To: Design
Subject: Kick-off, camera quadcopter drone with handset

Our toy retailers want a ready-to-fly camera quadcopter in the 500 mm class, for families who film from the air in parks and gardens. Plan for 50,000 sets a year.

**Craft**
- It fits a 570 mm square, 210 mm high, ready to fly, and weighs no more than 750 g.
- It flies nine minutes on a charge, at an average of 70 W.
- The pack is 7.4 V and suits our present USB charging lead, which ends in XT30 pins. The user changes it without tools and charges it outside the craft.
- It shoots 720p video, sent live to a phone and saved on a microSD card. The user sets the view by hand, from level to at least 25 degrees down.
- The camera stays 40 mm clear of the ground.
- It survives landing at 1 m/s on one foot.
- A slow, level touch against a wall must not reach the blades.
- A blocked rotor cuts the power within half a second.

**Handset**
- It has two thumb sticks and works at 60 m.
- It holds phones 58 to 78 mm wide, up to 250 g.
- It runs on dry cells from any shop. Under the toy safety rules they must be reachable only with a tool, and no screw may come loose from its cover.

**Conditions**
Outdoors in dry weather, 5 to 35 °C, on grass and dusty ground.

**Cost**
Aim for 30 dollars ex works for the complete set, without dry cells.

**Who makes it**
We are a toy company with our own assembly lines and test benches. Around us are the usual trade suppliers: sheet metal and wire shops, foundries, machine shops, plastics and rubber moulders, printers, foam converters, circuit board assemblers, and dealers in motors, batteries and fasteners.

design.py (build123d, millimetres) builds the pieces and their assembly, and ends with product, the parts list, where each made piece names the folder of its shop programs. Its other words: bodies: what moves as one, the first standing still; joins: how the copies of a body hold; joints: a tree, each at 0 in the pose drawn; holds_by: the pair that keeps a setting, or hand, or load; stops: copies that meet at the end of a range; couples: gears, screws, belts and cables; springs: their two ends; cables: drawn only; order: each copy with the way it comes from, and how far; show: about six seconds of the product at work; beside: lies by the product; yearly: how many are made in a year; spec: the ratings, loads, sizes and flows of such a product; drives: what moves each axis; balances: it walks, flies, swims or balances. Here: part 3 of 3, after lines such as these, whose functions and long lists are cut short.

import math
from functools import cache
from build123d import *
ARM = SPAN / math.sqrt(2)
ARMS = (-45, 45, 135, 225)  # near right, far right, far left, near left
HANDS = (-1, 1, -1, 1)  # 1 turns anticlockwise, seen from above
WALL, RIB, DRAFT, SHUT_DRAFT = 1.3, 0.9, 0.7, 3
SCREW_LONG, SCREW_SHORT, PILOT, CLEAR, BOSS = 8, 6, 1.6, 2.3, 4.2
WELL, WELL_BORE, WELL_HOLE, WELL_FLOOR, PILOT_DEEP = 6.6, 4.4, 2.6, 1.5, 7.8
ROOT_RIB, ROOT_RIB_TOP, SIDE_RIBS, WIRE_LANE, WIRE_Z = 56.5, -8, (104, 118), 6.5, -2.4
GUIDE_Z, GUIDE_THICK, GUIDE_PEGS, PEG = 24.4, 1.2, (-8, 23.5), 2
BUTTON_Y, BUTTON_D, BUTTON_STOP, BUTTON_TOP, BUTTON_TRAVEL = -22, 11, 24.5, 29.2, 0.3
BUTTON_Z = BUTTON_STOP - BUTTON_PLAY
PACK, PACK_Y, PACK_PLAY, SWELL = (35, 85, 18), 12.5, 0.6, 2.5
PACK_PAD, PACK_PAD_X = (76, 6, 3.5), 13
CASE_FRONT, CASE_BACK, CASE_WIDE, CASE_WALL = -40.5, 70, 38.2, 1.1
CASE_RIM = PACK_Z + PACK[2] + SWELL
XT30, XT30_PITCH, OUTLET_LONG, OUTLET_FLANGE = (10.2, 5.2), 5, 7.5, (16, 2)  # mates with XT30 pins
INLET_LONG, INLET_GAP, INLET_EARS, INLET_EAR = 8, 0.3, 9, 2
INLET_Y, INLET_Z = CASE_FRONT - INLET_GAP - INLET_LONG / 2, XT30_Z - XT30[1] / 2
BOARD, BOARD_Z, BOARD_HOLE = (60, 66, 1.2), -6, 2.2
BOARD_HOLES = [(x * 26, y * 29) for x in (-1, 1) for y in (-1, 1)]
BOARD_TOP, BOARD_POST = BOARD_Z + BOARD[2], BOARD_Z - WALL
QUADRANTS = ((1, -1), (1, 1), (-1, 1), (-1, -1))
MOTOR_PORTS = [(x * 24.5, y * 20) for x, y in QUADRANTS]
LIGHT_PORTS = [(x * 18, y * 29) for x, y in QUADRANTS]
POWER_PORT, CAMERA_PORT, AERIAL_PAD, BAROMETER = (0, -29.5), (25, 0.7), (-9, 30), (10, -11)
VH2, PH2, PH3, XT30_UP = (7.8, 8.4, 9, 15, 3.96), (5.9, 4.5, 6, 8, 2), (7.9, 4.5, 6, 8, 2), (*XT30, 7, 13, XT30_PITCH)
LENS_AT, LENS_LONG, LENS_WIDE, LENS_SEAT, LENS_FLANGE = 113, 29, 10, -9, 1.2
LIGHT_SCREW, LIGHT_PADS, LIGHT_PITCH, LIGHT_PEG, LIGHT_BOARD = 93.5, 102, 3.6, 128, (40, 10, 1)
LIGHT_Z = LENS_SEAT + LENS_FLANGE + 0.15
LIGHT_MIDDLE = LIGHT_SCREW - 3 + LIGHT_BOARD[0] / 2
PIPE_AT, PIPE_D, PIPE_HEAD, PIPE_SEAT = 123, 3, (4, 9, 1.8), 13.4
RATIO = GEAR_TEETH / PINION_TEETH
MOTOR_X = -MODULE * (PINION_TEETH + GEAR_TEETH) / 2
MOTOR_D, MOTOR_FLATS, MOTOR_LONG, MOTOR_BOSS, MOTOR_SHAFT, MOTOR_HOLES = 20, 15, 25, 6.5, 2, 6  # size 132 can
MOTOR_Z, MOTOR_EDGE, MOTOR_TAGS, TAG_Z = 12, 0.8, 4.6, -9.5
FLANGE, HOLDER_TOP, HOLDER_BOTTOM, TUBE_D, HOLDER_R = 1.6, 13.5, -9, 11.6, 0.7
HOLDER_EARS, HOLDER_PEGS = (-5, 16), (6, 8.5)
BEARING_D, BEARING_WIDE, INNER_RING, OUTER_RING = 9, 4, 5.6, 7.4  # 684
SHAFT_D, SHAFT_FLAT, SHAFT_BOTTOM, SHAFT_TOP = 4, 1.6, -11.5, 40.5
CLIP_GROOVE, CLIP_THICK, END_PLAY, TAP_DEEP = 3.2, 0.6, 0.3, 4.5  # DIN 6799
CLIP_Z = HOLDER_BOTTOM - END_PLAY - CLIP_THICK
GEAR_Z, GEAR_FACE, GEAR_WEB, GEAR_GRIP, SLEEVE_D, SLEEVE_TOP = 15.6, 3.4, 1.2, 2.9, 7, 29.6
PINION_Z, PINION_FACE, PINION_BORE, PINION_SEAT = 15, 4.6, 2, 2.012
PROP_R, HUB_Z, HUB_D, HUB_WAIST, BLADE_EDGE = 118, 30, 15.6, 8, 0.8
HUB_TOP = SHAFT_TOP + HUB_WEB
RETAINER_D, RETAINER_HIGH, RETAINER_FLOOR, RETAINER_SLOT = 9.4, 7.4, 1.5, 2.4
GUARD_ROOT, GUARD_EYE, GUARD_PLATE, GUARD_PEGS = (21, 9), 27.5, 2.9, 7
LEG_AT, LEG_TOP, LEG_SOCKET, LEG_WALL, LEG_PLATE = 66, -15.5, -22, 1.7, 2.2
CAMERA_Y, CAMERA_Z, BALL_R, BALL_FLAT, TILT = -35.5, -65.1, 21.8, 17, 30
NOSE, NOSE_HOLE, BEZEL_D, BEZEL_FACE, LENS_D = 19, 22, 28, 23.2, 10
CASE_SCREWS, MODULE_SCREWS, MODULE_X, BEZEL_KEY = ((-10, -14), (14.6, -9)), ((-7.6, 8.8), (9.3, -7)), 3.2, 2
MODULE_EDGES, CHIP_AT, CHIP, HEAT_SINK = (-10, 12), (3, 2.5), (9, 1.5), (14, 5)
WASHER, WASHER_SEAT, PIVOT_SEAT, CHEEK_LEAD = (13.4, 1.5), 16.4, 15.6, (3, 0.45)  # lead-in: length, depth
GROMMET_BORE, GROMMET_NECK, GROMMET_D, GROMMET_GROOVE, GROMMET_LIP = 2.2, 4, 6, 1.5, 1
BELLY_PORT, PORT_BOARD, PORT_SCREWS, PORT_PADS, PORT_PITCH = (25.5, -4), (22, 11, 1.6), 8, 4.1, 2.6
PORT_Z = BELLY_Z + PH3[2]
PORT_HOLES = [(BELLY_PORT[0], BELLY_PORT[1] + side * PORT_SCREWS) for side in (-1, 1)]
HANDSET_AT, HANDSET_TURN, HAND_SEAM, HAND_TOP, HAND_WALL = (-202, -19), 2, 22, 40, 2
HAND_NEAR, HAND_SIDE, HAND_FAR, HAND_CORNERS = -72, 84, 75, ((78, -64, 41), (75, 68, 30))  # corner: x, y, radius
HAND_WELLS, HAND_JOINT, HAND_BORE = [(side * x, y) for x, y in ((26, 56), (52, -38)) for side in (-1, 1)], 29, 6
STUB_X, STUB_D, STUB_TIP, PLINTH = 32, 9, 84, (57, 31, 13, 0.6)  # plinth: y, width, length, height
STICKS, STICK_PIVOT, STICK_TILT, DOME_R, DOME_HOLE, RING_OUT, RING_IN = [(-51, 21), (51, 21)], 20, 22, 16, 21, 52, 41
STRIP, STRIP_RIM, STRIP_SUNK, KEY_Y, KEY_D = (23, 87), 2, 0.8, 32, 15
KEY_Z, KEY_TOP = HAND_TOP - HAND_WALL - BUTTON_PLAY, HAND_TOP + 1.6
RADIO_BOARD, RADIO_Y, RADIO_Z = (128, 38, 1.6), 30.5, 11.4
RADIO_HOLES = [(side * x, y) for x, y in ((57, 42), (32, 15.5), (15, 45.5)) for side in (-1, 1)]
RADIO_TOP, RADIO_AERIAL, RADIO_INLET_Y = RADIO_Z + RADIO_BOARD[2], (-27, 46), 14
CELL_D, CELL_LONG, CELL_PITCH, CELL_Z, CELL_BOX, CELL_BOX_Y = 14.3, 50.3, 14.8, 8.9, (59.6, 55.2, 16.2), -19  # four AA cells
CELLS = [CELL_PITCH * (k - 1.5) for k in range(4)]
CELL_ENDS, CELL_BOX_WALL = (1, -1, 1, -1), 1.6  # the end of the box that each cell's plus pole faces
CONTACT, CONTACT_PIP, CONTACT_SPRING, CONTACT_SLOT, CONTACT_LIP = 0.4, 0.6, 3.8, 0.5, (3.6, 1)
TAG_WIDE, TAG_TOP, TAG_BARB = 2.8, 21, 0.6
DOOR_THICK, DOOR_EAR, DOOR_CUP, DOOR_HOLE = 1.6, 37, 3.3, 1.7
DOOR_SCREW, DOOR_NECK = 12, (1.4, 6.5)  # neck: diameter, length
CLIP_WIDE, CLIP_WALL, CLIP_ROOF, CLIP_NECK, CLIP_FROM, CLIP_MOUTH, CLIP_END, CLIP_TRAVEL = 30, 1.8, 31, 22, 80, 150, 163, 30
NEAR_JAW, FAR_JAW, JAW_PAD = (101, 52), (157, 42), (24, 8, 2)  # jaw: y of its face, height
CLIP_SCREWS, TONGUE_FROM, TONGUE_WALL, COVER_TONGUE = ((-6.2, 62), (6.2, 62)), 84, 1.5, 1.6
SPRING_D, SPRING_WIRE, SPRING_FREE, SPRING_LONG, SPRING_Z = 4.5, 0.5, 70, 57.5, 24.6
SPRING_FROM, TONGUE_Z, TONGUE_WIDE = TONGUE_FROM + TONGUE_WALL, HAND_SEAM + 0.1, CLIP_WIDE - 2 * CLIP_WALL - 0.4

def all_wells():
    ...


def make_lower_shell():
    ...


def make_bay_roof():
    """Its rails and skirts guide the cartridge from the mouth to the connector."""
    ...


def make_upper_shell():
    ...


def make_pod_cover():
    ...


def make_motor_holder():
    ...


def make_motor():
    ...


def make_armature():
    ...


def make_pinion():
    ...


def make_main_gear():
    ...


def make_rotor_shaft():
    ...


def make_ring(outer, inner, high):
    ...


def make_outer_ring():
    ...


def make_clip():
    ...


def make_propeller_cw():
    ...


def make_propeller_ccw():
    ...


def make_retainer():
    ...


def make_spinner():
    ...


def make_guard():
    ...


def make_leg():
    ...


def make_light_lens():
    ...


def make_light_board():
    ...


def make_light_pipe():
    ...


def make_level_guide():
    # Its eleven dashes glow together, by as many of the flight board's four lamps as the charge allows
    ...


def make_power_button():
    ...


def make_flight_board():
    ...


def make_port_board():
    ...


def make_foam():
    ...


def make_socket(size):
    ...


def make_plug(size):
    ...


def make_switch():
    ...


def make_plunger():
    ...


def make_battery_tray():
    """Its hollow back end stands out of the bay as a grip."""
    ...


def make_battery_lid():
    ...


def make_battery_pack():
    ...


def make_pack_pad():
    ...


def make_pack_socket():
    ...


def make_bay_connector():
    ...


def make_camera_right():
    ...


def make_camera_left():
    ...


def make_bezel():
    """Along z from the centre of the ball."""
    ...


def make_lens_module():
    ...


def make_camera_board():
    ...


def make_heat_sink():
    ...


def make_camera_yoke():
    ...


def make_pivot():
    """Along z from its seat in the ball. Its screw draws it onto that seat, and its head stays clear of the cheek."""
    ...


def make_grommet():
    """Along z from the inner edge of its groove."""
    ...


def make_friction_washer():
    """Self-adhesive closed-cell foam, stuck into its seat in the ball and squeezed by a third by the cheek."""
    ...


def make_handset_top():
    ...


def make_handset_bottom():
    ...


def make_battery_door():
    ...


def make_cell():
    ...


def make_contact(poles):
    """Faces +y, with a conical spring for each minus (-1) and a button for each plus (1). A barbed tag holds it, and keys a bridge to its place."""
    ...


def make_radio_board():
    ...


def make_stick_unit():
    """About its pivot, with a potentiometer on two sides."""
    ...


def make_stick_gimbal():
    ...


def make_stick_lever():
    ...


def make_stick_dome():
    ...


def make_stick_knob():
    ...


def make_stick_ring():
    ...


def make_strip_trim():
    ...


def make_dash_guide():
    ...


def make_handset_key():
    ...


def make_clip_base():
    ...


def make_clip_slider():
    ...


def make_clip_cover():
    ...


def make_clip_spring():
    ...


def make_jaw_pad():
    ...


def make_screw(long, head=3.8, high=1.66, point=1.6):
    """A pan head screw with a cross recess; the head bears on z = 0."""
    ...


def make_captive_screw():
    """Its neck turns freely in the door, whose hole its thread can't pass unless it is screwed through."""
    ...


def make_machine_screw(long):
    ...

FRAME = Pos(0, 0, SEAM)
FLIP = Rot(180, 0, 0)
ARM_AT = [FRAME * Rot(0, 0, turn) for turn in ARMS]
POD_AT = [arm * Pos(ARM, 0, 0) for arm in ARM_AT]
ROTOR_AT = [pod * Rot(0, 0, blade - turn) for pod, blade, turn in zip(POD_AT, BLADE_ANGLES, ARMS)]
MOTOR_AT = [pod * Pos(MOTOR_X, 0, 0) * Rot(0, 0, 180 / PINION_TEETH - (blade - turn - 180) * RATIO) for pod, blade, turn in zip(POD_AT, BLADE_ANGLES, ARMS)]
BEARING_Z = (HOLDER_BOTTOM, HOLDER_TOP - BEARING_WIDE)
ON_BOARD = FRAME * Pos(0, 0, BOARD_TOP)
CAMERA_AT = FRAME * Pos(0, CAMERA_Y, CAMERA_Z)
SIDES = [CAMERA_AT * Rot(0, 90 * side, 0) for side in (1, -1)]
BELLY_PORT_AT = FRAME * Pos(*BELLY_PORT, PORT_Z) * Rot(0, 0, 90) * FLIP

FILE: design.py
HANDSET = Pos(*HANDSET_AT) * Rot(0, 0, HANDSET_TURN)
STICK_AT = [HANDSET * Pos(x, y, STICK_PIVOT) for x, y in STICKS]
KEY_AT = HANDSET * Pos(0, KEY_Y, RADIO_TOP)
BOX_ENDS = {end: HANDSET * Pos(0, CELL_BOX_Y + end * CELL_BOX[1] / 2, CELL_Z) for end in (-1, 1)}
CELL_AT = [BOX_ENDS[end] * Pos(x, -end * (CONTACT + CONTACT_PIP + CELL_LONG)) * Rot(-90 * end, 0, 0) for x, end in zip(CELLS, CELL_ENDS)]
PAD_AT = [HANDSET * Pos(0, y, HAND_SEAM) * Rot(way * (DRAFT - 90), 0, 0) * Pos(0, way * (HAND_SEAM - CLIP_ROOF - 1 - JAW_PAD[1] / 2)) for y, way in ((NEAR_JAW[0], 1), (FAR_JAW[0], -1))]


def point(place, x=0, y=0, z=0):
    return [round(v, 2) for v in (place * Pos(x, y, z)).position]


def heading(place, x=0, y=0, z=0):
    return [round(v, 4) for v in ((place * Pos(x, y, z)).position - place.position).normalized()]


def copies(name, count, first=1):
    return [f"{name}-{k}" for k in range(first, first + count)]


def lead(d, colour, *stations):
    """A lead on the frame through (place, point, direction) stations."""
    return {"d": d, "finish": f"{colour} plastic", "through": [["frame", point(place, *at), heading(place, *way)] for place, at, way in stations]}


UP, DOWN, OUT = (0, 0, 1), (0, 0, -1), (1, 0, 0)


def arm_leads(k):
    """The motor's pair, one on each side of the screw wells, and the light board's pair."""
    arm, (qx, qy), leads = ARM_AT[k], QUADRANTS[k], []
    lane = lambda station, side, z=WIRE_Z: (arm, (station, side, z), OUT)
    for pole, colour in ((1, "red"), (-1, "black")):
        side = -pole * qx * qy
        plug = ON_BOARD * Pos(MOTOR_PORTS[k][0] + qx * pole * VH2[4] / 2, MOTOR_PORTS[k][1], VH2[3]) * Rot(0, 0, ARMS[k])
        leads.append(lead(1.4, colour, (plug, (0, 0, 0), UP), (plug, (5.5, 0, 5.5), OUT), *(lane(a, side * (WIRE_LANE + 0.8)) for a in (78, 90, 131, 139)),
                          (arm, (ARM + MOTOR_X - MOTOR_FLATS / 2 - 1.5, side * MOTOR_TAGS, TAG_Z), (1, 0, -0.3))))
        plug = ON_BOARD * Pos(LIGHT_PORTS[k][0] + qx * pole * PH2[4] / 2, LIGHT_PORTS[k][1], PH2[3]) * Rot(0, 0, ARMS[k])
        leads.append(lead(0.9, colour, (plug, (0, 0, 0), UP), (plug, (4, 0, 4), OUT), *(lane(a, -pole * (WIRE_LANE - 1)) for a in (78, 90)),
                          (arm, (LIGHT_PADS, -pole * LIGHT_PITCH / 2, LIGHT_Z + LIGHT_BOARD[2]), DOWN)))
    return leads


def battery_lead(side, colour):
    x, bend = side * XT30_PITCH / 2, (POWER_PORT[1] - INLET_Y + 1) / 2
    top = BOARD_TOP + XT30_UP[3]
    return lead(2.4, colour, (FRAME, (x, INLET_Y - 1, INLET_Z + XT30[1]), UP), (FRAME, (x, INLET_Y - 1, top), UP),
                (FRAME, (x, POWER_PORT[1] - bend, top + bend), (0, 1, 0)), (FRAME, (x, POWER_PORT[1], top), DOWN))


def pack_lead(side, colour):
    x = side * XT30_PITCH / 2
    return lead(2, colour, (FRAME, (x, PACK_Y - PACK[1] / 2, INLET_Z - 7), (0, -1, 0)), (FRAME, (x, CASE_FRONT + OUTLET_LONG / 2, INLET_Z), UP))


def camera_leads(pin, colour):
    """One core from the flight board to the port board in the belly, and on from its plug into the ball."""
    y, z = pin * PH3[4], 0.72 * pin
    inside = lead(0.7, colour, (ON_BOARD, (CAMERA_PORT[0], CAMERA_PORT[1] + y, PH3[3]), UP), (ON_BOARD, (CAMERA_PORT[0] + 3.6, y / 2 - 3.6, PH3[3] + 5.2), (1, -1, 0)),
                  (ON_BOARD, (32.3, y / 2 - 7.4, PH3[3]), DOWN), (FRAME, (32, y / 2 - 7.2, -12), DOWN), (BELLY_PORT_AT, (pin * PORT_PITCH, PORT_PADS, -PORT_BOARD[2]), UP))
    outside = lead(0.7, "black", (BELLY_PORT_AT, (y, 0, PH3[3]), UP), (FRAME, (14, z, CAMERA_Z + 3), (-1, 0, -0.3)))
    outside["through"] += [["camera", point(CAMERA_AT, x, along, up), [0, -1, 0]] for x, along, up in ((0, BALL_R + 6, z), (0, BALL_R - 3, z), (MODULE_X - 0.5, MODULE_EDGES[1], y))]
    return [inside, outside]


def drive_steps(k):
    n, out = k + 1, heading(POD_AT[k], 1)
    return [{"group": f"motor {n}", "steps": [{"put": [f"Motor-{n}", f"Motor armature-{n}"]}, {"put": [f"Pinion-{n}"], "from": UP, "travel": 8}]},
            {"group": f"rotor {n}", "steps": [{"put": [f"Rotor shaft-{n}"]}, {"put": [f"Main gear-{n}"], "from": UP, "travel": 32}]},
            {"group": f"drive {n}", "steps": [
                {"put": [f"Motor holder-{n}"]},
                {"put": [f"Bearing outer ring-{2 * n}", f"Bearing inner ring-{2 * n}"], "from": UP, "travel": 6},
                {"put": [f"@motor {n}"], "from": DOWN, "travel": 32},
                {"put": copies("Motor screw", 2, 2 * n - 1), "from": UP, "travel": 8},
                # A tube through the empty lower seat backs the upper inner ring as the shaft goes in
                {"put": [f"@rotor {n}"], "from": UP, "travel": 34},
                # A flat sleeve presses both rings of the lower bearing at once, with the shaft's top and the holder's flange on the anvil
                {"put": [f"Bearing outer ring-{2 * n - 1}", f"Bearing inner ring-{2 * n - 1}"], "from": DOWN, "travel": 8},
                {"put": [f"Shaft clip-{n}"], "from": heading(ROTOR_AT[k], -1), "travel": 8}]},
            {"put": [f"@drive {n}"], "from": UP, "travel": 24}]


if __name__ == "__main__":
    long_screw, short_screw, m2x4, m2x6 = make_screw(SCREW_LONG), make_screw(SCREW_SHORT), make_machine_screw(4), make_machine_screw(6)
    cover, holder, motor, armature, pinion = make_pod_cover(), make_motor_holder(), make_motor(), make_armature(), make_pinion()
    gear, shaft, outer_ring, inner_ring, clip = make_main_gear(), make_rotor_shaft(), make_outer_ring(), make_ring(INNER_RING, SHAFT_D, BEARING_WIDE), make_clip()
    clockwise, anticlockwise, retainer, spinner = make_propeller_cw(), make_propeller_ccw(), make_retainer(), make_spinner()
    guard, leg, lens, light_board, pipe = make_guard(), make_leg(), make_light_lens(), make_light_board(), make_light_pipe()
    pivot, washer, pack_pad, captive_screw = make_pivot(), make_friction_washer(), make_pack_pad(), make_captive_screw()
    motor_socket, motor_plug, light_socket, light_plug = make_socket(VH2), make_plug(VH2), make_socket(PH2), make_plug(PH2)
    camera_socket, camera_plug = make_socket(PH3), make_plug(PH3)
    camera_ports = [ON_BOARD * Pos(*CAMERA_PORT) * Rot(0, 0, 90), BELLY_PORT_AT]
    hub, switch, plunger = Pos(0, 0, HUB_Z), make_switch(), make_plunger()
    stick, gimbal, lever, dome, knob, ring = make_stick_unit(), make_stick_gimbal(), make_stick_lever(), make_stick_dome(), make_stick_knob(), make_stick_ring()
    cell, bridge, jaw_pad = make_cell(), make_contact((-1, 1)), make_jaw_pad()
    assembly = Compound(children=[
        FRAME * make_lower_shell(),  # Lower shell-1
        FRAME * make_upper_shell(),  # Upper shell-1
        *[pod * cover for pod in POD_AT],  # Pod cover
        *[pod * holder for pod in POD_AT],  # Motor holder
        *[pod * motor for pod in POD_AT],  # Motor
        *[at * armature for at in MOTOR_AT],  # Motor armature
        *[at * Pos(0, 0, PINION_Z) * pinion for at in MOTOR_AT],  # Pinion
        *[at * Pos(0, 0, GEAR_Z) * gear for at in ROTOR_AT],  # Main gear
        *[at * shaft for at in ROTOR_AT],  # Rotor shaft
        *[pod * Pos(0, 0, z) * outer_ring for pod in POD_AT for z in BEARING_Z],  # Bearing outer ring
        *[pod * Pos(0, 0, z) * inner_ring for pod in POD_AT for z in BEARING_Z],  # Bearing inner ring
        *[at * Pos(0, 0, CLIP_Z) * clip for at in ROTOR_AT],  # Shaft clip
        ROTOR_AT[0] * hub * clockwise,  # Front propeller CW-1
        ROTOR_AT[1] * hub * anticlockwise,  # Rear propeller CCW-1
        ROTOR_AT[2] * hub * clockwise,  # Rear propeller CW-1
        ROTOR_AT[3] * hub * anticlockwise,  # Front propeller CCW-1
        *[at * Pos(0, 0, HUB_TOP) * retainer for at in ROTOR_AT],  # Propeller retainer
        *[at * Pos(0, 0, HUB_TOP) * spinner for at in ROTOR_AT],  # Spinner
        *[POD_AT[k] * guard for k in (0, 3)],  # Front guard
        *[POD_AT[k] * guard for k in (1, 2)],  # Rear guard
        *[arm * Pos(LEG_AT, 0, LEG_TOP) * leg for arm in ARM_AT],  # Leg
        *[arm * Pos(LENS_AT, 0, LENS_SEAT) * lens for arm in ARM_AT],  # Light lens
        *[arm * Pos(LIGHT_MIDDLE, 0, LIGHT_Z + LIGHT_BOARD[2]) * FLIP * light_board for arm in ARM_AT],  # Light board
        *[arm * Pos(PIPE_AT, 0, PIPE_SEAT) * pipe for arm in ARM_AT],  # Light pipe
        FRAME * Pos(0, 0, GUIDE_Z) * make_level_guide(),  # Level guide-1
        FRAME * Pos(0, BUTTON_Y, BUTTON_Z) * make_power_button(),  # Power button-1
        FRAME * Pos(0, 0, BOARD_Z) * make_flight_board(),  # Flight board-1
        *[at * switch for at in (ON_BOARD * Pos(0, BUTTON_Y), KEY_AT)],  # Power switch
        *[at * plunger for at in (ON_BOARD * Pos(0, BUTTON_Y), KEY_AT)],  # Switch plunger
        ON_BOARD * Pos(*BAROMETER) * make_foam(),  # Barometer foam-1
        *[ON_BOARD * Pos(*port) * motor_socket for port in MOTOR_PORTS],  # Motor socket
        *[ON_BOARD * Pos(*port) * motor_plug for port in MOTOR_PORTS],  # Motor plug
        *[ON_BOARD * Pos(*port) * light_socket for port in LIGHT_PORTS],  # Light socket
        *[ON_BOARD * Pos(*port) * light_plug for port in LIGHT_PORTS],  # Light plug
        BELLY_PORT_AT * Pos(0, 0, -PORT_BOARD[2]) * make_port_board(),  # Port board-1
        *[port * camera_socket for port in camera_ports],  # Camera socket
        *[port * camera_plug for port in camera_ports],  # Camera plug
        ON_BOARD * Pos(*POWER_PORT) * make_socket(XT30_UP),  # Supply socket-1
        ON_BOARD * Pos(*POWER_PORT) * make_plug(XT30_UP),  # Supply plug-1
        FRAME * make_bay_connector(),  # Bay connector-1
        FRAME * make_bay_roof(),  # Bay roof-1
        FRAME * make_battery_tray(),  # Battery tray-1
        FRAME * make_battery_pack(),  # Battery pack-1
        FRAME * make_pack_socket(),  # Pack socket-1
        *[FRAME * Pos(side * PACK_PAD_X, PACK_Y, CASE_RIM - PACK_PAD[2]) * pack_pad for side in (-1, 1)],  # Pack pad
        FRAME * Pos(0, 0, CASE_RIM) * make_battery_lid(),  # Battery lid-1
        CAMERA_AT * make_camera_yoke(),  # Camera yoke-1
        CAMERA_AT * make_camera_right(),  # Camera right half-1
        CAMERA_AT * make_camera_left(),  # Camera left half-1
        CAMERA_AT * Rot(90, 0, 0) * make_bezel(),  # Lens bezel-1
        CAMERA_AT * Rot(90, 0, 0) * make_lens_module(),  # Lens module-1
        CAMERA_AT * make_camera_board(),  # Camera board-1
        CAMERA_AT * Pos(MODULE_X + CHIP[1], *CHIP_AT) * Plane.YZ.location * make_heat_sink(),  # Heat sink-1

        CAMERA_AT * Pos(0, BALL_R - GROMMET_GROOVE - 0.05) * Rot(-90, 0, 0) * make_grommet(),  # Grommet-1
        *[side * Pos(0, 0, PIVOT_SEAT) * pivot for side in SIDES],  # Camera pivot
        *[side * Pos(0, 0, WASHER_SEAT) * washer for side in SIDES],  # Friction washer
        *[FRAME * Pos(x, y, z - WELL_FLOOR) * FLIP * long_screw for x, y, z in all_wells()],  # Shell screw
        *[pod * Pos(HOLDER_EARS[0], side * HOLDER_EARS[1], FLANGE) * long_screw for pod in POD_AT for side in (-1, 1)],  # Holder screw
        *[pod * Pos(GUARD_EYE, 0, GUARD_PLATE) * long_screw for pod in POD_AT],  # Guard screw
        *[arm * Pos(LEG_AT, 0, LEG_TOP - LEG_PLATE) * FLIP * long_screw for arm in ARM_AT],  # Leg screw
        *[ON_BOARD * Pos(*hole) * long_screw for hole in BOARD_HOLES],  # Board screw
        *[FRAME * Pos(side * INLET_EARS, INLET_Y, INLET_Z + INLET_EAR) * long_screw for side in (-1, 1)],  # Connector screw
        *[arm * Pos(LIGHT_SCREW, 0, LIGHT_Z + LIGHT_BOARD[2]) * short_screw for arm in ARM_AT],  # Light screw
        *[FRAME * Pos(x, y, PORT_Z + PORT_BOARD[2]) * short_screw for x, y in PORT_HOLES],  # Port screw
        *[CAMERA_AT * Pos(-WELL_FLOOR, y, z) * Rot(0, -90, 0) * long_screw for y, z in CASE_SCREWS],  # Camera screw
        *[CAMERA_AT * Pos(MODULE_X - 1, y, z) * Rot(0, -90, 0) * short_screw for y, z in MODULE_SCREWS],  # Module screw
        *[side * Pos(0, 0, PIVOT_SEAT + 1.2) * short_screw for side in SIDES],  # Pivot screw
        *[pod * Pos(MOTOR_X, side * MOTOR_HOLES, HOLDER_TOP) * m2x4 for pod in POD_AT for side in (-1, 1)],  # Motor screw
        *[at * Pos(0, 0, HUB_TOP + RETAINER_FLOOR) * m2x6 for at in ROTOR_AT],  # Propeller screw
        HANDSET * make_handset_bottom(),  # Handset bottom-1
        HANDSET * make_handset_top(),  # Handset top-1
        HANDSET * make_battery_door(),  # Battery door-1
        HANDSET * Pos(0, RADIO_Y, RADIO_Z) * make_radio_board(),  # Radio board-1
        *[at * stick for at in STICK_AT],  # Stick unit
        *[at * gimbal for at in STICK_AT],  # Stick gimbal
        *[at * lever for at in STICK_AT],  # Stick lever
        *[at * dome for at in STICK_AT],  # Stick dome
        *[at * knob for at in STICK_AT],  # Stick knob
        *[HANDSET * Pos(x, y, HAND_TOP) * ring for x, y in STICKS],  # Stick ring
        HANDSET * Pos(0, 0, HAND_TOP - STRIP_SUNK) * make_strip_trim(),  # Strip trim-1
        HANDSET * Pos(0, 0, HAND_TOP - HAND_WALL) * make_dash_guide(),  # Dash guide-1
        HANDSET * Pos(0, KEY_Y, KEY_Z) * make_handset_key(),  # Handset key-1
        *[at * cell for at in CELL_AT],  # Cell
        *[BOX_ENDS[-1] * Pos(side * CELL_PITCH) * bridge for side in (-1, 1)],  # Bridge contact
        BOX_ENDS[1] * Rot(0, 0, 180) * make_contact((1, -1)),  # Middle contact-1
        BOX_ENDS[1] * Pos(CELLS[0]) * Rot(0, 0, 180) * make_contact((1,)),  # Plus contact-1
        BOX_ENDS[1] * Pos(CELLS[3]) * Rot(0, 0, 180) * make_contact((-1,)),  # Minus contact-1
        HANDSET * make_clip_base(),  # Clip base-1
        HANDSET * make_clip_slider(),  # Clip slider-1
        HANDSET * make_clip_cover(),  # Clip cover-1
        HANDSET * Pos(0, SPRING_FROM, SPRING_Z) * Rot(-90, 0, 0) * make_clip_spring(),  # Clip spring-1
        *[at * jaw_pad for at in PAD_AT],  # Jaw pad
        *[HANDSET * Pos(x, y, HAND_JOINT - WELL_FLOOR) * FLIP * long_screw for x, y in HAND_WELLS],  # Handset screw
        *[HANDSET * Pos(x, y, RADIO_TOP) * long_screw for x, y in RADIO_HOLES],  # Radio screw
        *[HANDSET * Pos(x, y, HAND_SEAM + CLIP_WALL) * long_screw for x, y in CLIP_SCREWS],  # Clip screw
        *[HANDSET * Pos(side * DOOR_EAR, CELL_BOX_Y, DOOR_CUP - WELL_FLOOR) * FLIP * captive_screw for side in (-1, 1)],  # Door screw
    ])

CORNERS = ("front left", "rear left", "rear right", "front right")  # as the craft flies, camera first
PROPELLERS = ("Front propeller CW-1", "Rear propeller CCW-1", "Rear propeller CW-1", "Front propeller CCW-1")
GUARDS = ("Front guard-1", "Rear guard-1", "Rear guard-2", "Front guard-2")
BLACK, YELLOW = "#17171a plastic", "#f2cb12 plastic"
MOTOR = "brushed DC motor size 132, 7.4 V 3 A, 30000 rpm under load, with knurled shaft and suppression capacitor"
STICK_NAME = "self-centring thumb stick with two 10k potentiometers and a push switch"
HANDS_OF_PILOT = ("left", "right")
SWITCH_NAME = "tact switch 6 x 6 x 5, 1.6 N"
CONTACTS = ("Bridge contact-1", "Bridge contact-2", "Middle contact-1", "Plus contact-1", "Minus contact-1")
LONG_SCREW, SHORT_SCREW = {"bought": f"TAPPING 2x{SCREW_LONG}"}, {"bought": f"TAPPING 2x{SCREW_SHORT}"}
moulded = lambda folder, material="ABS", finish=BLACK: {"folder": folder, "material": material, "finish": finish}
connector = lambda name, grams, finish="white plastic": {"bought": name, "material": "PA6", "finish": finish, "grams": grams}
contact = lambda kind: {"bought": f"AA battery contact, {kind}", "material": "spring steel", "finish": "nickel", "flexible": True}
spin = lambda turns: {f"{corner} rotor": hand * 360 * turns for corner, hand in zip(CORNERS, HANDS)}


def stick_joints(n):
    hand, at, (fore, across) = HANDS_OF_PILOT[n - 1], STICK_AT[n - 1], (("throttle", "yaw"), ("pitch", "roll"))[n - 1]
    hinge = {"type": "hinge", "at": point(at), "range": [-STICK_TILT, STICK_TILT]}
    return [{"name": f"{fore} stick", "on": "frame", "moves": f"{hand} gimbal", "axis": heading(at, -1), "holds_by": [f"Stick unit-{n}", f"Stick gimbal-{n}"], **hinge},
            {"name": f"{across} stick", "on": f"{hand} gimbal", "moves": f"{hand} stick", "axis": heading(at, 0, 1), "holds_by": [f"Stick gimbal-{n}", f"Stick lever-{n}"], **hinge}]


HANDSET_ORDER = [
    {"group": "radio", "steps": [
        {"put": ["Radio board-1"]},
        {"put": ["Power switch-2", "Switch plunger-2"], "from": UP, "travel": 5},
        *({"put": [f"Stick {part}-{n}" for part in ("unit", "gimbal", "lever")], "from": UP, "travel": 5} for n in (1, 2)),
        {"put": copies("Stick dome", 2), "from": UP, "travel": 30}]},
    {"group": "clip", "steps": [
        {"put": ["Clip base-1"]},
        {"put": ["Clip slider-1"], "from": heading(HANDSET, 0, 1), "travel": 70},
        {"put": ["Clip spring-1"], "from": DOWN, "travel": 8},
        # The cover's peg goes in behind the free spring, and squeezes it as the cover slides home
        {"put": ["Clip cover-1"], "path": [[0, 0, -COVER_TONGUE], point(Rot(0, 0, HANDSET_TURN), 0, SPRING_FREE - SPRING_LONG + 1), [0, 0, -8]]},
        *({"put": [f"Jaw pad-{n}"], "from": heading(at, 0, 0, 1), "travel": 10} for n, at in enumerate(PAD_AT, 1))]},
    {"group": "face", "steps": [
        {"put": ["Handset top-1"]},
        {"put": ["Dash guide-1", "Handset key-1"], "from": DOWN, "travel": 22},
        {"put": [*copies("Stick ring", 2), "Strip trim-1"], "from": UP, "travel": 5}]},
    {"group": "handset", "steps": [
        {"put": ["Handset bottom-1"]},
        {"put": list(CONTACTS), "from": DOWN, "travel": 24},
        {"put": ["@radio"], "from": UP, "travel": 20},
        {"put": ["@clip"], "from": UP, "travel": 10},
        {"put": [*copies("Radio screw", len(RADIO_HOLES)), *copies("Clip screw", 2)], "from": UP, "travel": 25},
        {"put": ["@face"], "from": UP, "travel": 35},
        {"put": copies("Handset screw", 4), "from": DOWN, "travel": 38},
        {"put": copies("Stick knob", 2), "from": UP, "travel": 15},
        {"put": copies("Cell", 4), "from": DOWN, "travel": 18},
        {"put": ["Battery door-1"], "from": DOWN, "travel": 6},
        {"put": copies("Door screw", 2), "from": DOWN, "travel": 16}]},
    {"put": ["@handset"], "from": heading(HANDSET, -1), "travel": 150},
]

product = {
    "name": "Camera quadcopter drone",
    "yearly": 50000,
    "balances": True,
    "pieces": {
        "Lower shell": moulded("lower_shell"),
        "Upper shell": moulded("upper_shell"),
        "Pod cover": moulded("pod_cover"),
        "Motor holder": moulded("motor_holder", "PC"),
        "Motor": {"bought": MOTOR, "material": "steel DC01", "finish": "zinc steel", "grams": 17,
                  "threads": [{"male": False, "d": 2, "pitch": 0.4, "from": [MOTOR_X, y, MOTOR_Z], "to": [MOTOR_X, y, MOTOR_Z - 3.8]} for y in (-MOTOR_HOLES, MOTOR_HOLES)]},
        "Motor armature": {"bought": MOTOR, "material": "steel C45", "finish": "steel", "grams": 8},
        "Pinion": {"folder": "pinion", "material": "brass C360", "finish": "brass"},
        "Main gear": moulded("main_gear", "acetal (POM)", "white plastic"),
        "Rotor shaft": {"folder": "rotor_shaft", "material": "stainless steel 303", "finish": "stainless steel",
                        "threads": [{"male": False, "d": 2, "pitch": 0.4, "from": [0, 0, SHAFT_TOP], "to": [0, 0, SHAFT_TOP - TAP_DEEP]}]},
        "Bearing outer ring": {"bought": "BEARING 684"},
        "Bearing inner ring": {"bought": "BEARING 684"},
        "Shaft clip": {"bought": f"DIN6799 {CLIP_GROOVE}"},
        "Front propeller CW": moulded("propeller_cw", finish=YELLOW),
        "Rear propeller CW": moulded("propeller_cw"),
        "Front propeller CCW": moulded("propeller_ccw", finish=YELLOW),
        "Rear propeller CCW": moulded("propeller_ccw"),
        "Propeller retainer": moulded("retainer", "acetal (POM)"),
        "Spinner": moulded("spinner", finish="chrome"),
        "Front guard": moulded("guard", "PP"),
        "Rear guard": moulded("guard", "PP", YELLOW),
        "Leg": moulded("leg"),
        "Light lens": moulded("light_lens", "PC", "clear"),
        "Light board": {"folder": "light_board", "material": "FR4", "finish": "green"},
        "Light pipe": moulded("light_pipe", "PC", "#c4c6c8 plastic"),
        "Level guide": moulded("level_guide", "PC", "white plastic"),
        "Power button": moulded("power_button", finish="white plastic"),
        "Flight board": {"folder": "flight_board", "material": "FR4", "finish": "red"},
        "Port board": {"folder": "port_board", "material": "FR4", "finish": "green"},
        "Power switch": connector(SWITCH_NAME, 0.2, "black plastic"),
        "Switch plunger": connector(SWITCH_NAME, 0.05, "black plastic"),
        "Barometer foam": {"folder": "foam", "material": "foam", "finish": "dark grey"},
        "Motor socket": connector("JST VH 2-pin socket 10 A", 0.7),
        "Motor plug": connector("JST VH 2-pin plug 10 A", 0.7),
        "Light socket": connector("JST PH 2-pin socket 2 A", 0.15),
        "Light plug": connector("JST PH 2-pin plug 2 A", 0.1),
        "Camera socket": connector("JST PH 3-pin socket 2 A", 0.2),
        "Camera plug": connector("JST PH 3-pin plug 2 A", 0.15),
        "Supply socket": connector("XT30 upright socket 30 A", 0.9, "yellow plastic"),
        "Supply plug": connector("XT30 plug 30 A", 1, "yellow plastic"),
        "Bay connector": connector("XT30 panel connector 30 A", 1.6, "yellow plastic"),
        "Bay roof": moulded("bay_roof"),
        "Battery tray": moulded("battery_tray"),
        "Battery lid": moulded("battery_lid"),
        "Battery pack": {"bought": "LiPo battery 2S 7.4 V 2 Ah with protection, balancer and thermistor", "finish": "blue plastic", "grams": 105},
        "Pack socket": connector("XT30 flanged socket 30 A", 1.2, "yellow plastic"),
        "Pack pad": {"folder": "pack_pad", "material": "foam", "finish": "dark grey"},
        "Camera yoke": moulded("camera_yoke"),
        "Camera right half": moulded("camera_right"),
        "Camera left half": moulded("camera_left"),
        "Lens bezel": moulded("bezel", finish="chrome"),
        "Lens module": {"bought": "720p camera lens module on a ribbon", "material": "PC", "finish": "black plastic", "grams": 1.5},
        "Camera board": {"bought": "720p Wi-Fi video module with microSD slot, 7.4 V 2 W", "material": "FR4", "finish": "green", "grams": 5},
        "Heat sink": {"bought": "heat sink 14 x 14 x 5 with thermal tape", "material": "aluminium 6063-T6", "finish": "aluminium", "grams": 1.4},
        "Camera pivot": moulded("pivot", "acetal (POM)"),
        "Friction washer": {"folder": "friction_washer", "material": "foam", "finish": "black rubber"},
        "Grommet": {"bought": f"rubber grommet for a {GROMMET_NECK} mm hole in a {GROMMET_GROOVE} mm wall", "material": "rubber EPDM", "finish": "black rubber", "grams": 0.1},
        "Handset bottom": moulded("handset_bottom"),
        "Handset top": moulded("handset_top"),
        "Battery door": moulded("battery_door"),
        "Radio board": {"folder": "radio_board", "material": "FR4", "finish": "green"},
        "Stick unit": connector(STICK_NAME, 4, "black plastic"),
        "Stick gimbal": connector(STICK_NAME, 0.3, "black plastic"),
        "Stick lever": connector(STICK_NAME, 1, "black plastic"),
        "Stick dome": moulded("stick_dome"),
        "Stick knob": moulded("stick_knob", finish="white plastic"),
        "Stick ring": moulded("stick_ring", finish="white plastic"),
        "Strip trim": moulded("strip_trim", finish="white plastic"),
        "Dash guide": moulded("dash_guide", "PC", "white plastic"),
        "Handset key": moulded("handset_key"),
        "Cell": {"bought": "CELL AA"},
        "Bridge contact": contact("spring and button, with barbed tag"),
        "Middle contact": contact("button and spring, with barbed tag"),
        "Plus contact": contact("button, with barbed tag"),
        "Minus contact": contact("spring, with barbed tag"),
        "Clip base": moulded("clip_base"),
        "Clip slider": moulded("clip_slider"),
        "Clip cover": moulded("clip_cover"),
        "Clip spring": {"folder": "clip_spring", "material": "spring steel", "finish": "zinc steel"},
        "Jaw pad": {"folder": "jaw_pad", "material": "foam", "finish": "black rubber"},
        **{f"{name} screw": LONG_SCREW for name in ("Shell", "Holder", "Guard", "Leg", "Board", "Connector", "Camera", "Handset", "Radio", "Clip")},
        **{f"{name} screw": SHORT_SCREW for name in ("Light", "Port", "Module", "Pivot")},
        "Door screw": {"bought": f"captive thread-forming screw 2 x {DOOR_SCREW} with waisted shank", "material": "cold-heading steel C10C", "finish": "zinc steel", "grams": 0.3,
                       "threads": [{"male": True, "d": 2, "pitch": -0.9, "from": [0, 0, -DOOR_NECK[1]], "to": [0, 0, -DOOR_SCREW]}]},
        # These clamp plastic, so they are driven to 0.05 N m only, and go in dry: a liquid locker would crack PC and ABS
        "Motor screw": {"bought": "ISO7045 M2x4 with nylon locking patch"},
        "Propeller screw": {"bought": "ISO7045 M2x6 with nylon locking patch"},
    },
    "bodies": {
        "frame": ["Lower shell-1"],
        **{f"{corner} rotor": [f"Rotor shaft-{n}", f"Main gear-{n}", f"Shaft clip-{n}", *copies("Bearing inner ring", 2, 2 * n - 1), PROPELLERS[n - 1],
                               f"Propeller retainer-{n}", f"Propeller screw-{n}", f"Spinner-{n}"] for n, corner in enumerate(CORNERS, 1)},
        **{f"{corner} armature": [f"Motor armature-{n}", f"Pinion-{n}"] for n, corner in enumerate(CORNERS, 1)},
        "camera": ["Camera right half-1", "Camera left half-1", "Lens bezel-1", "Lens module-1", "Camera board-1", "Heat sink-1", "Grommet-1", *copies("Camera pivot", 2),
                   *copies("Friction washer", 2), *copies("Camera screw", 2), *copies("Module screw", 2), *copies("Pivot screw", 2)],
        "button": ["Power button-1", "Switch plunger-1"],
        "key": ["Handset key-1", "Switch plunger-2"],
        **{f"{hand} gimbal": [f"Stick gimbal-{n}"] for n, hand in enumerate(HANDS_OF_PILOT, 1)},
        **{f"{hand} stick": [f"Stick {part}-{n}" for part in ("lever", "dome", "knob")] for n, hand in enumerate(HANDS_OF_PILOT, 1)},
        "jaw": ["Clip slider-1", "Jaw pad-2"],
    },
    "joins": [
        # The knurl turns the pinion; the flat turns the shaft, and the gear stands on its shoulder
        *([f"{a}-{n}", f"{b}-{n}", "press"] for n in range(1, 5) for a, b in (("Pinion", "Motor armature"), ("Main gear", "Rotor shaft"))),
        *([f"Bearing {ring} ring-{n}", f"{seat}-{(n + 1) // 2}", "press"] for n in range(1, 9) for ring, seat in (("outer", "Motor holder"), ("inner", "Rotor shaft"))),
        *([pipe, "Upper shell-1", "glue"] for pipe in [*copies("Light pipe", 4), "Level guide-1"]),
        *([part, "Flight board-1", "solder"] for part in [*copies("Motor socket", 4), *copies("Light socket", 4), "Camera socket-1", "Supply socket-1", "Power switch-1"]),
        *([f"{kind} plug-{n + 1}", f"{kind} socket-{n + 1}", "press"] for kind, count in (("Motor", 4), ("Light", 4), ("Camera", 2), ("Supply", 1)) for n in range(count)),
        ["Camera socket-2", "Port board-1", "solder"],
        ["Barometer foam-1", "Flight board-1", "glue"],  # stuck down round its edge; the dent that the chip makes in it isn't drawn
        ["Battery lid-1", "Battery tray-1", "weld"],  # ultrasonic; drawn as welded, without the energy director
        *([f"Spinner-{n}", f"Propeller retainer-{n}", "snap"] for n in range(1, 5)),
        *([foam, "Battery lid-1", "glue"] for foam in copies("Pack pad", 2)),  # self-adhesive; they hold the pack by its edges, and leave its face room to swell
        ["Battery lid-1", "Lower shell-1", "snap"],  # a square barb, which the thumb presses down as the hand grips the cartridge
        ["Camera yoke-1", "Lower shell-1", "snap"],
        ["Lens module-1", "Lens bezel-1", "glue"],
        ["Heat sink-1", "Camera board-1", "glue"],
        *([f"Friction washer-{n}", f"Camera {hand} half-1", "glue"] for n, hand in ((1, "right"), (2, "left"))),
        *([name, "Handset bottom-1", "snap"] for name in CONTACTS),
        *([f"Stick dome-{n}", f"Stick lever-{n}", "press"] for n in (1, 2)),
        *([part, "Radio board-1", "solder"] for part in [*copies("Stick unit", 2), "Power switch-2"]),
        *([part, "Handset top-1", "glue"] for part in [*copies("Stick ring", 2), "Strip trim-1", "Dash guide-1"]),
        *([f"Stick knob-{n}", f"Stick dome-{n}", "glue"] for n in (1, 2)),
        ["Clip cover-1", "Clip base-1", "weld"],  # ultrasonic; drawn as welded, without the energy director
        ["Jaw pad-1", "Clip base-1", "glue"],
        ["Jaw pad-2", "Clip slider-1", "glue"],
    ],
    "joints": [
        *({"name": f"{corner} rotor", "type": "hinge", "on": "frame", "moves": f"{corner} rotor", "at": point(pod), "axis": UP} for corner, pod in zip(CORNERS, POD_AT)),
        *({"name": f"{corner} motor", "type": "hinge", "on": "frame", "moves": f"{corner} armature", "at": point(at), "axis": UP} for corner, at in zip(CORNERS, MOTOR_AT)),
        {"name": "camera tilt", "type": "hinge", "on": "frame", "moves": "camera", "at": point(CAMERA_AT), "axis": OUT, "range": [0, TILT], "holds_by": ["Friction washer-1", "Camera yoke-1"]},
        {"name": "power button", "type": "slide", "on": "frame", "moves": "button", "at": point(ON_BOARD, 0, BUTTON_Y), "axis": DOWN, "range": [0, BUTTON_TRAVEL], "holds_by": ["Power switch-1", "Switch plunger-1"]},
        {"name": "handset key", "type": "slide", "on": "frame", "moves": "key", "at": point(KEY_AT), "axis": DOWN, "range": [0, BUTTON_TRAVEL], "holds_by": ["Power switch-2", "Switch plunger-2"]},
        *(joint for n in (1, 2) for joint in stick_joints(n)),
        {"name": "phone clip", "type": "slide", "on": "frame", "moves": "jaw", "at": point(HANDSET, 0, CLIP_MOUTH, SPRING_Z), "axis": heading(HANDSET, 0, 1), "range": [0, CLIP_TRAVEL]},
    ],
    "springs": [{"copy": "Clip spring-1", "from": ["jaw", point(HANDSET, 0, SPRING_FROM, SPRING_Z)], "to": ["frame", point(HANDSET, 0, SPRING_FROM + SPRING_LONG, SPRING_Z)]}],
    "stops": [
        {"joint": "camera tilt", "at": 0, "between": ["Camera right half-1", "Camera yoke-1"]},
        {"joint": "camera tilt", "at": TILT, "between": ["Camera right half-1", "Camera yoke-1"]},
        {"joint": "power button", "at": BUTTON_TRAVEL, "between": ["Switch plunger-1", "Power switch-1"]},
        {"joint": "handset key", "at": BUTTON_TRAVEL, "between": ["Switch plunger-2", "Power switch-2"]},
        {"joint": "phone clip", "at": 0, "between": ["Clip slider-1", "Clip base-1"]},
        {"joint": "phone clip", "at": CLIP_TRAVEL, "between": ["Clip slider-1", "Clip cover-1"]},
    ],
    "couples": [{"follows": f"{corner} motor", "drive": f"{corner} rotor", "ratio": -RATIO, "between": [f"Pinion-{n}", f"Main gear-{n}"]} for n, corner in enumerate(CORNERS, 1)],
    # A motor's 3 A give 0.028 N m at its rotor, and a full pack 0.05 N m at 5,000 rpm (30,000 degrees a second).
    "drives": [{"joint": f"{corner} rotor", "by": [f"Motor-{n}", f"Motor armature-{n}"], "rated": 0.028, "peak": 0.05, "speed": 30000} for n, corner in enumerate(CORNERS, 1)],
    # Rails: 7.4 V from the pack, 9 A in hover and 21 A at peak, through the bay connector and two 16 AWG leads to J1; 3.3 V, 60 mA from U5.
    # U5 and the pack's divider lie behind the main switch Q8, which the power button closes and the controller holds through Q9; off, only leakage flows.
    # Motors: J2 to J5 (10 A), each switched by its own MOSFET Q1 to Q4 with a freewheel diode; 22 AWG pairs, 2.9 A in hover and 5.2 A at peak.
    # A blocked rotor would draw 13 A: the controller reads each motor's shunt, R25 to R28, through its amplifier, U6 to U9, and stops all four within 0.2 s.
    # It also stops them when the inertial sensor reads a knock above 4 g or a tilt beyond 60 degrees.
    # Behind fuse F1: lights on J6 to J9, switched by Q5, 20 mA each; camera on J10, switched by Q6, 0.3 A and a shutter line, by way of the port board.
    # Inertial sensor and barometer (I2C), receiver (SPI) and power button lie on the flight board. No brakes or encoders; the handset stops the motors.
    # Handset: 6 V, 50 mA from four AA cells by two leads to the radio board, which carries a fuse, a power latch, the sticks, the key, a sounder and the aerial lead.
    # The two grey leads are quarter-wave aerials, and end free. The knot in the camera's lead behind its grommet isn't drawn
    "cables": [
        *(wire for k in range(4) for wire in arm_leads(k)),
        *(wire(side, colour) for wire in (battery_lead, pack_lead) for side, colour in ((1, "red"), (-1, "black"))),
        *(wire for pin, colour in ((-1, "red"), (0, "black"), (1, "white")) for wire in camera_leads(pin, colour)),
        lead(0.8, "grey", (ON_BOARD, (*AERIAL_PAD, 0), UP), (ON_BOARD, (AERIAL_PAD[0] + 6, AERIAL_PAD[1] + 2, 14), (1, 0.3, 1)), (ON_BOARD, (AERIAL_PAD[0] + 21, AERIAL_PAD[1] + 4, 17), OUT)),
        *(lead(1, colour, (HANDSET, (x, CELL_BOX_Y + CELL_BOX[1] / 2 - 0.2, TAG_TOP), UP), (HANDSET, (x, RADIO_INLET_Y - 2.5, TAG_TOP + 3.5), (0, 1, 0)),
               (HANDSET, (x, RADIO_INLET_Y + 1, RADIO_TOP), DOWN)) for x, colour in zip(CELLS[::3], ("red", "black"))),
        lead(0.8, "grey", (HANDSET, (*RADIO_AERIAL, RADIO_TOP), UP), (HANDSET, (-STUB_X - 1, 54, HAND_SEAM), (0, 1, 0)), (HANDSET, (-STUB_X, HAND_FAR, HAND_SEAM), (0, 1, 0))),
        {"d": 0.3, "finish": "orange plastic", "through": [["camera", point(CAMERA_AT, 0, 9.8 - BEZEL_FACE), [0, 1, 0]], ["camera", point(CAMERA_AT, MODULE_X - 0.5, MODULE_EDGES[0]), [0, 1, 0]]]},
    ],
    "order": [
        {"put": ["Lower shell-1"]},
        {"put": copies("Light lens", 4), "from": UP, "travel": 20},
        {"put": copies("Light board", 4), "from": UP, "travel": 15},
        {"put": copies("Light screw", 4), "from": UP, "travel": 15},
        {"group": "port", "steps": [{"put": ["Port board-1"]}, {"put": ["Camera socket-2"], "from": DOWN, "travel": 8}]},
        {"put": ["@port"], "from": UP, "travel": 45},
        {"put": ["Bay connector-1"], "from": UP, "travel": 45},
        {"put": [*copies("Connector screw", 2), *copies("Port screw", 2)], "from": UP, "travel": 40},
        *(step for k in range(4) for step in drive_steps(k)),
        {"put": copies("Holder screw", 8), "from": UP, "travel": 10},
        {"group": "controller", "steps": [
            {"put": ["Flight board-1"]},
            {"put": ["Power switch-1", "Switch plunger-1"], "from": UP, "travel": 5},
            {"put": [*copies("Motor socket", 4), *copies("Light socket", 4), "Camera socket-1", "Supply socket-1", "Barometer foam-1"], "from": UP, "travel": 12}]},
        {"put": ["Bay roof-1"], "from": UP, "travel": 25},
        {"put": ["@controller"], "from": UP, "travel": 20},
        {"put": copies("Board screw", 4), "from": UP, "travel": 20},
        {"put": [*copies("Motor plug", 4), *copies("Light plug", 4), "Camera plug-1", "Supply plug-1"], "from": UP, "travel": 12},
        {"group": "back", "steps": [
            {"put": ["Upper shell-1"]},
            {"put": ["Level guide-1", "Power button-1"], "from": DOWN, "travel": 32},
            {"put": copies("Light pipe", 4), "from": UP, "travel": 24}]},
        {"put": ["@back"], "from": UP, "travel": 30},
        {"put": copies("Pod cover", 4), "from": UP, "travel": 45},
        {"put": copies("Shell screw", len(all_wells())), "from": DOWN, "travel": 40},
        {"put": list(PROPELLERS), "from": UP, "travel": 16},
        {"put": copies("Propeller retainer", 4), "from": UP, "travel": 5},
        {"put": copies("Propeller screw", 4), "from": UP, "travel": 12},
        {"put": copies("Spinner", 4), "from": UP, "travel": 8},
        {"group": "eye", "steps": [{"put": ["Lens bezel-1"]}, {"put": ["Lens module-1"], "from": [0, 1, 0], "travel": 10}]},
        {"group": "video", "steps": [{"put": ["Camera board-1"]}, {"put": ["Heat sink-1"], "from": OUT, "travel": 6}]},
        {"group": "ball", "steps": [
            {"put": ["Camera right half-1"]},
            {"put": ["@video"], "from": [-1, 0, 0], "travel": 12},
            {"put": copies("Module screw", 2), "from": [-1, 0, 0], "travel": 10},
            {"put": ["@eye"], "from": [-1, 0, 0], "travel": 18},
            {"put": ["Grommet-1"], "from": [-1, 0, 0], "travel": 6},
            {"put": ["Camera left half-1"], "from": [-1, 0, 0], "travel": 18},
            {"put": copies("Camera screw", 2), "from": [-1, 0, 0], "travel": 24},
            *({"put": [f"Friction washer-{n}"], "from": [side, 0, 0], "travel": 5} for n, side in ((1, 1), (2, -1)))]},
        {"group": "camera unit", "steps": [
            {"put": ["Camera yoke-1"]},
            {"put": ["@ball"], "from": DOWN, "travel": 36},
            *({"put": [f"{name}-{n}"], "from": [side, 0, 0], "travel": 12} for name in ("Camera pivot", "Pivot screw") for n, side in ((1, 1), (2, -1)))]},
        {"put": ["@camera unit"], "from": [0, -1, 0], "travel": 40},
        {"put": ["Camera plug-2"], "from": DOWN, "travel": 10},
        {"put": copies("Leg", 4), "from": DOWN, "travel": 12},
        {"put": copies("Leg screw", 4), "from": DOWN, "travel": 45},
        *({"put": [name], "from": heading(pod, 1), "travel": 18} for name, pod in zip(GUARDS, POD_AT)),
        {"put": copies("Guard screw", 4), "from": UP, "travel": 12},
        {"group": "padded lid", "steps": [{"put": ["Battery lid-1"]}, {"put": copies("Pack pad", 2), "from": DOWN, "travel": 5}]},
        {"group": "cartridge", "steps": [
            {"put": ["Battery tray-1"]},
            {"put": ["Battery pack-1", "Pack socket-1"], "from": UP, "travel": 22},
            {"put": ["@padded lid"], "from": UP, "travel": 6}]},
        {"put": ["@cartridge"], "from": [0, 1, 0], "travel": 105},
        *HANDSET_ORDER,
    ],
    "beside": ["Handset bottom-1"],
    "show": [
        {"move": {"power button": BUTTON_TRAVEL, "handset key": BUTTON_TRAVEL}, "seconds": 0.3},
        {"move": {"power button": 0, "handset key": 0}, "light": True, "seconds": 0.3},
        {"move": {**spin(1), "camera tilt": TILT, "throttle stick": STICK_TILT}, "seconds": 1.4},
        {"move": spin(7), "seconds": 2.8, "steady": True},
        {"move": {**spin(9), "camera tilt": 0, "throttle stick": 0}, "seconds": 1.4},
    ],
    "spec": {"size": [None, None, 190], "grams": 650 + 220, "volts": 7.4, "watts": 70, "run_hours": 0.15, "use": "toy, outdoor"},
}
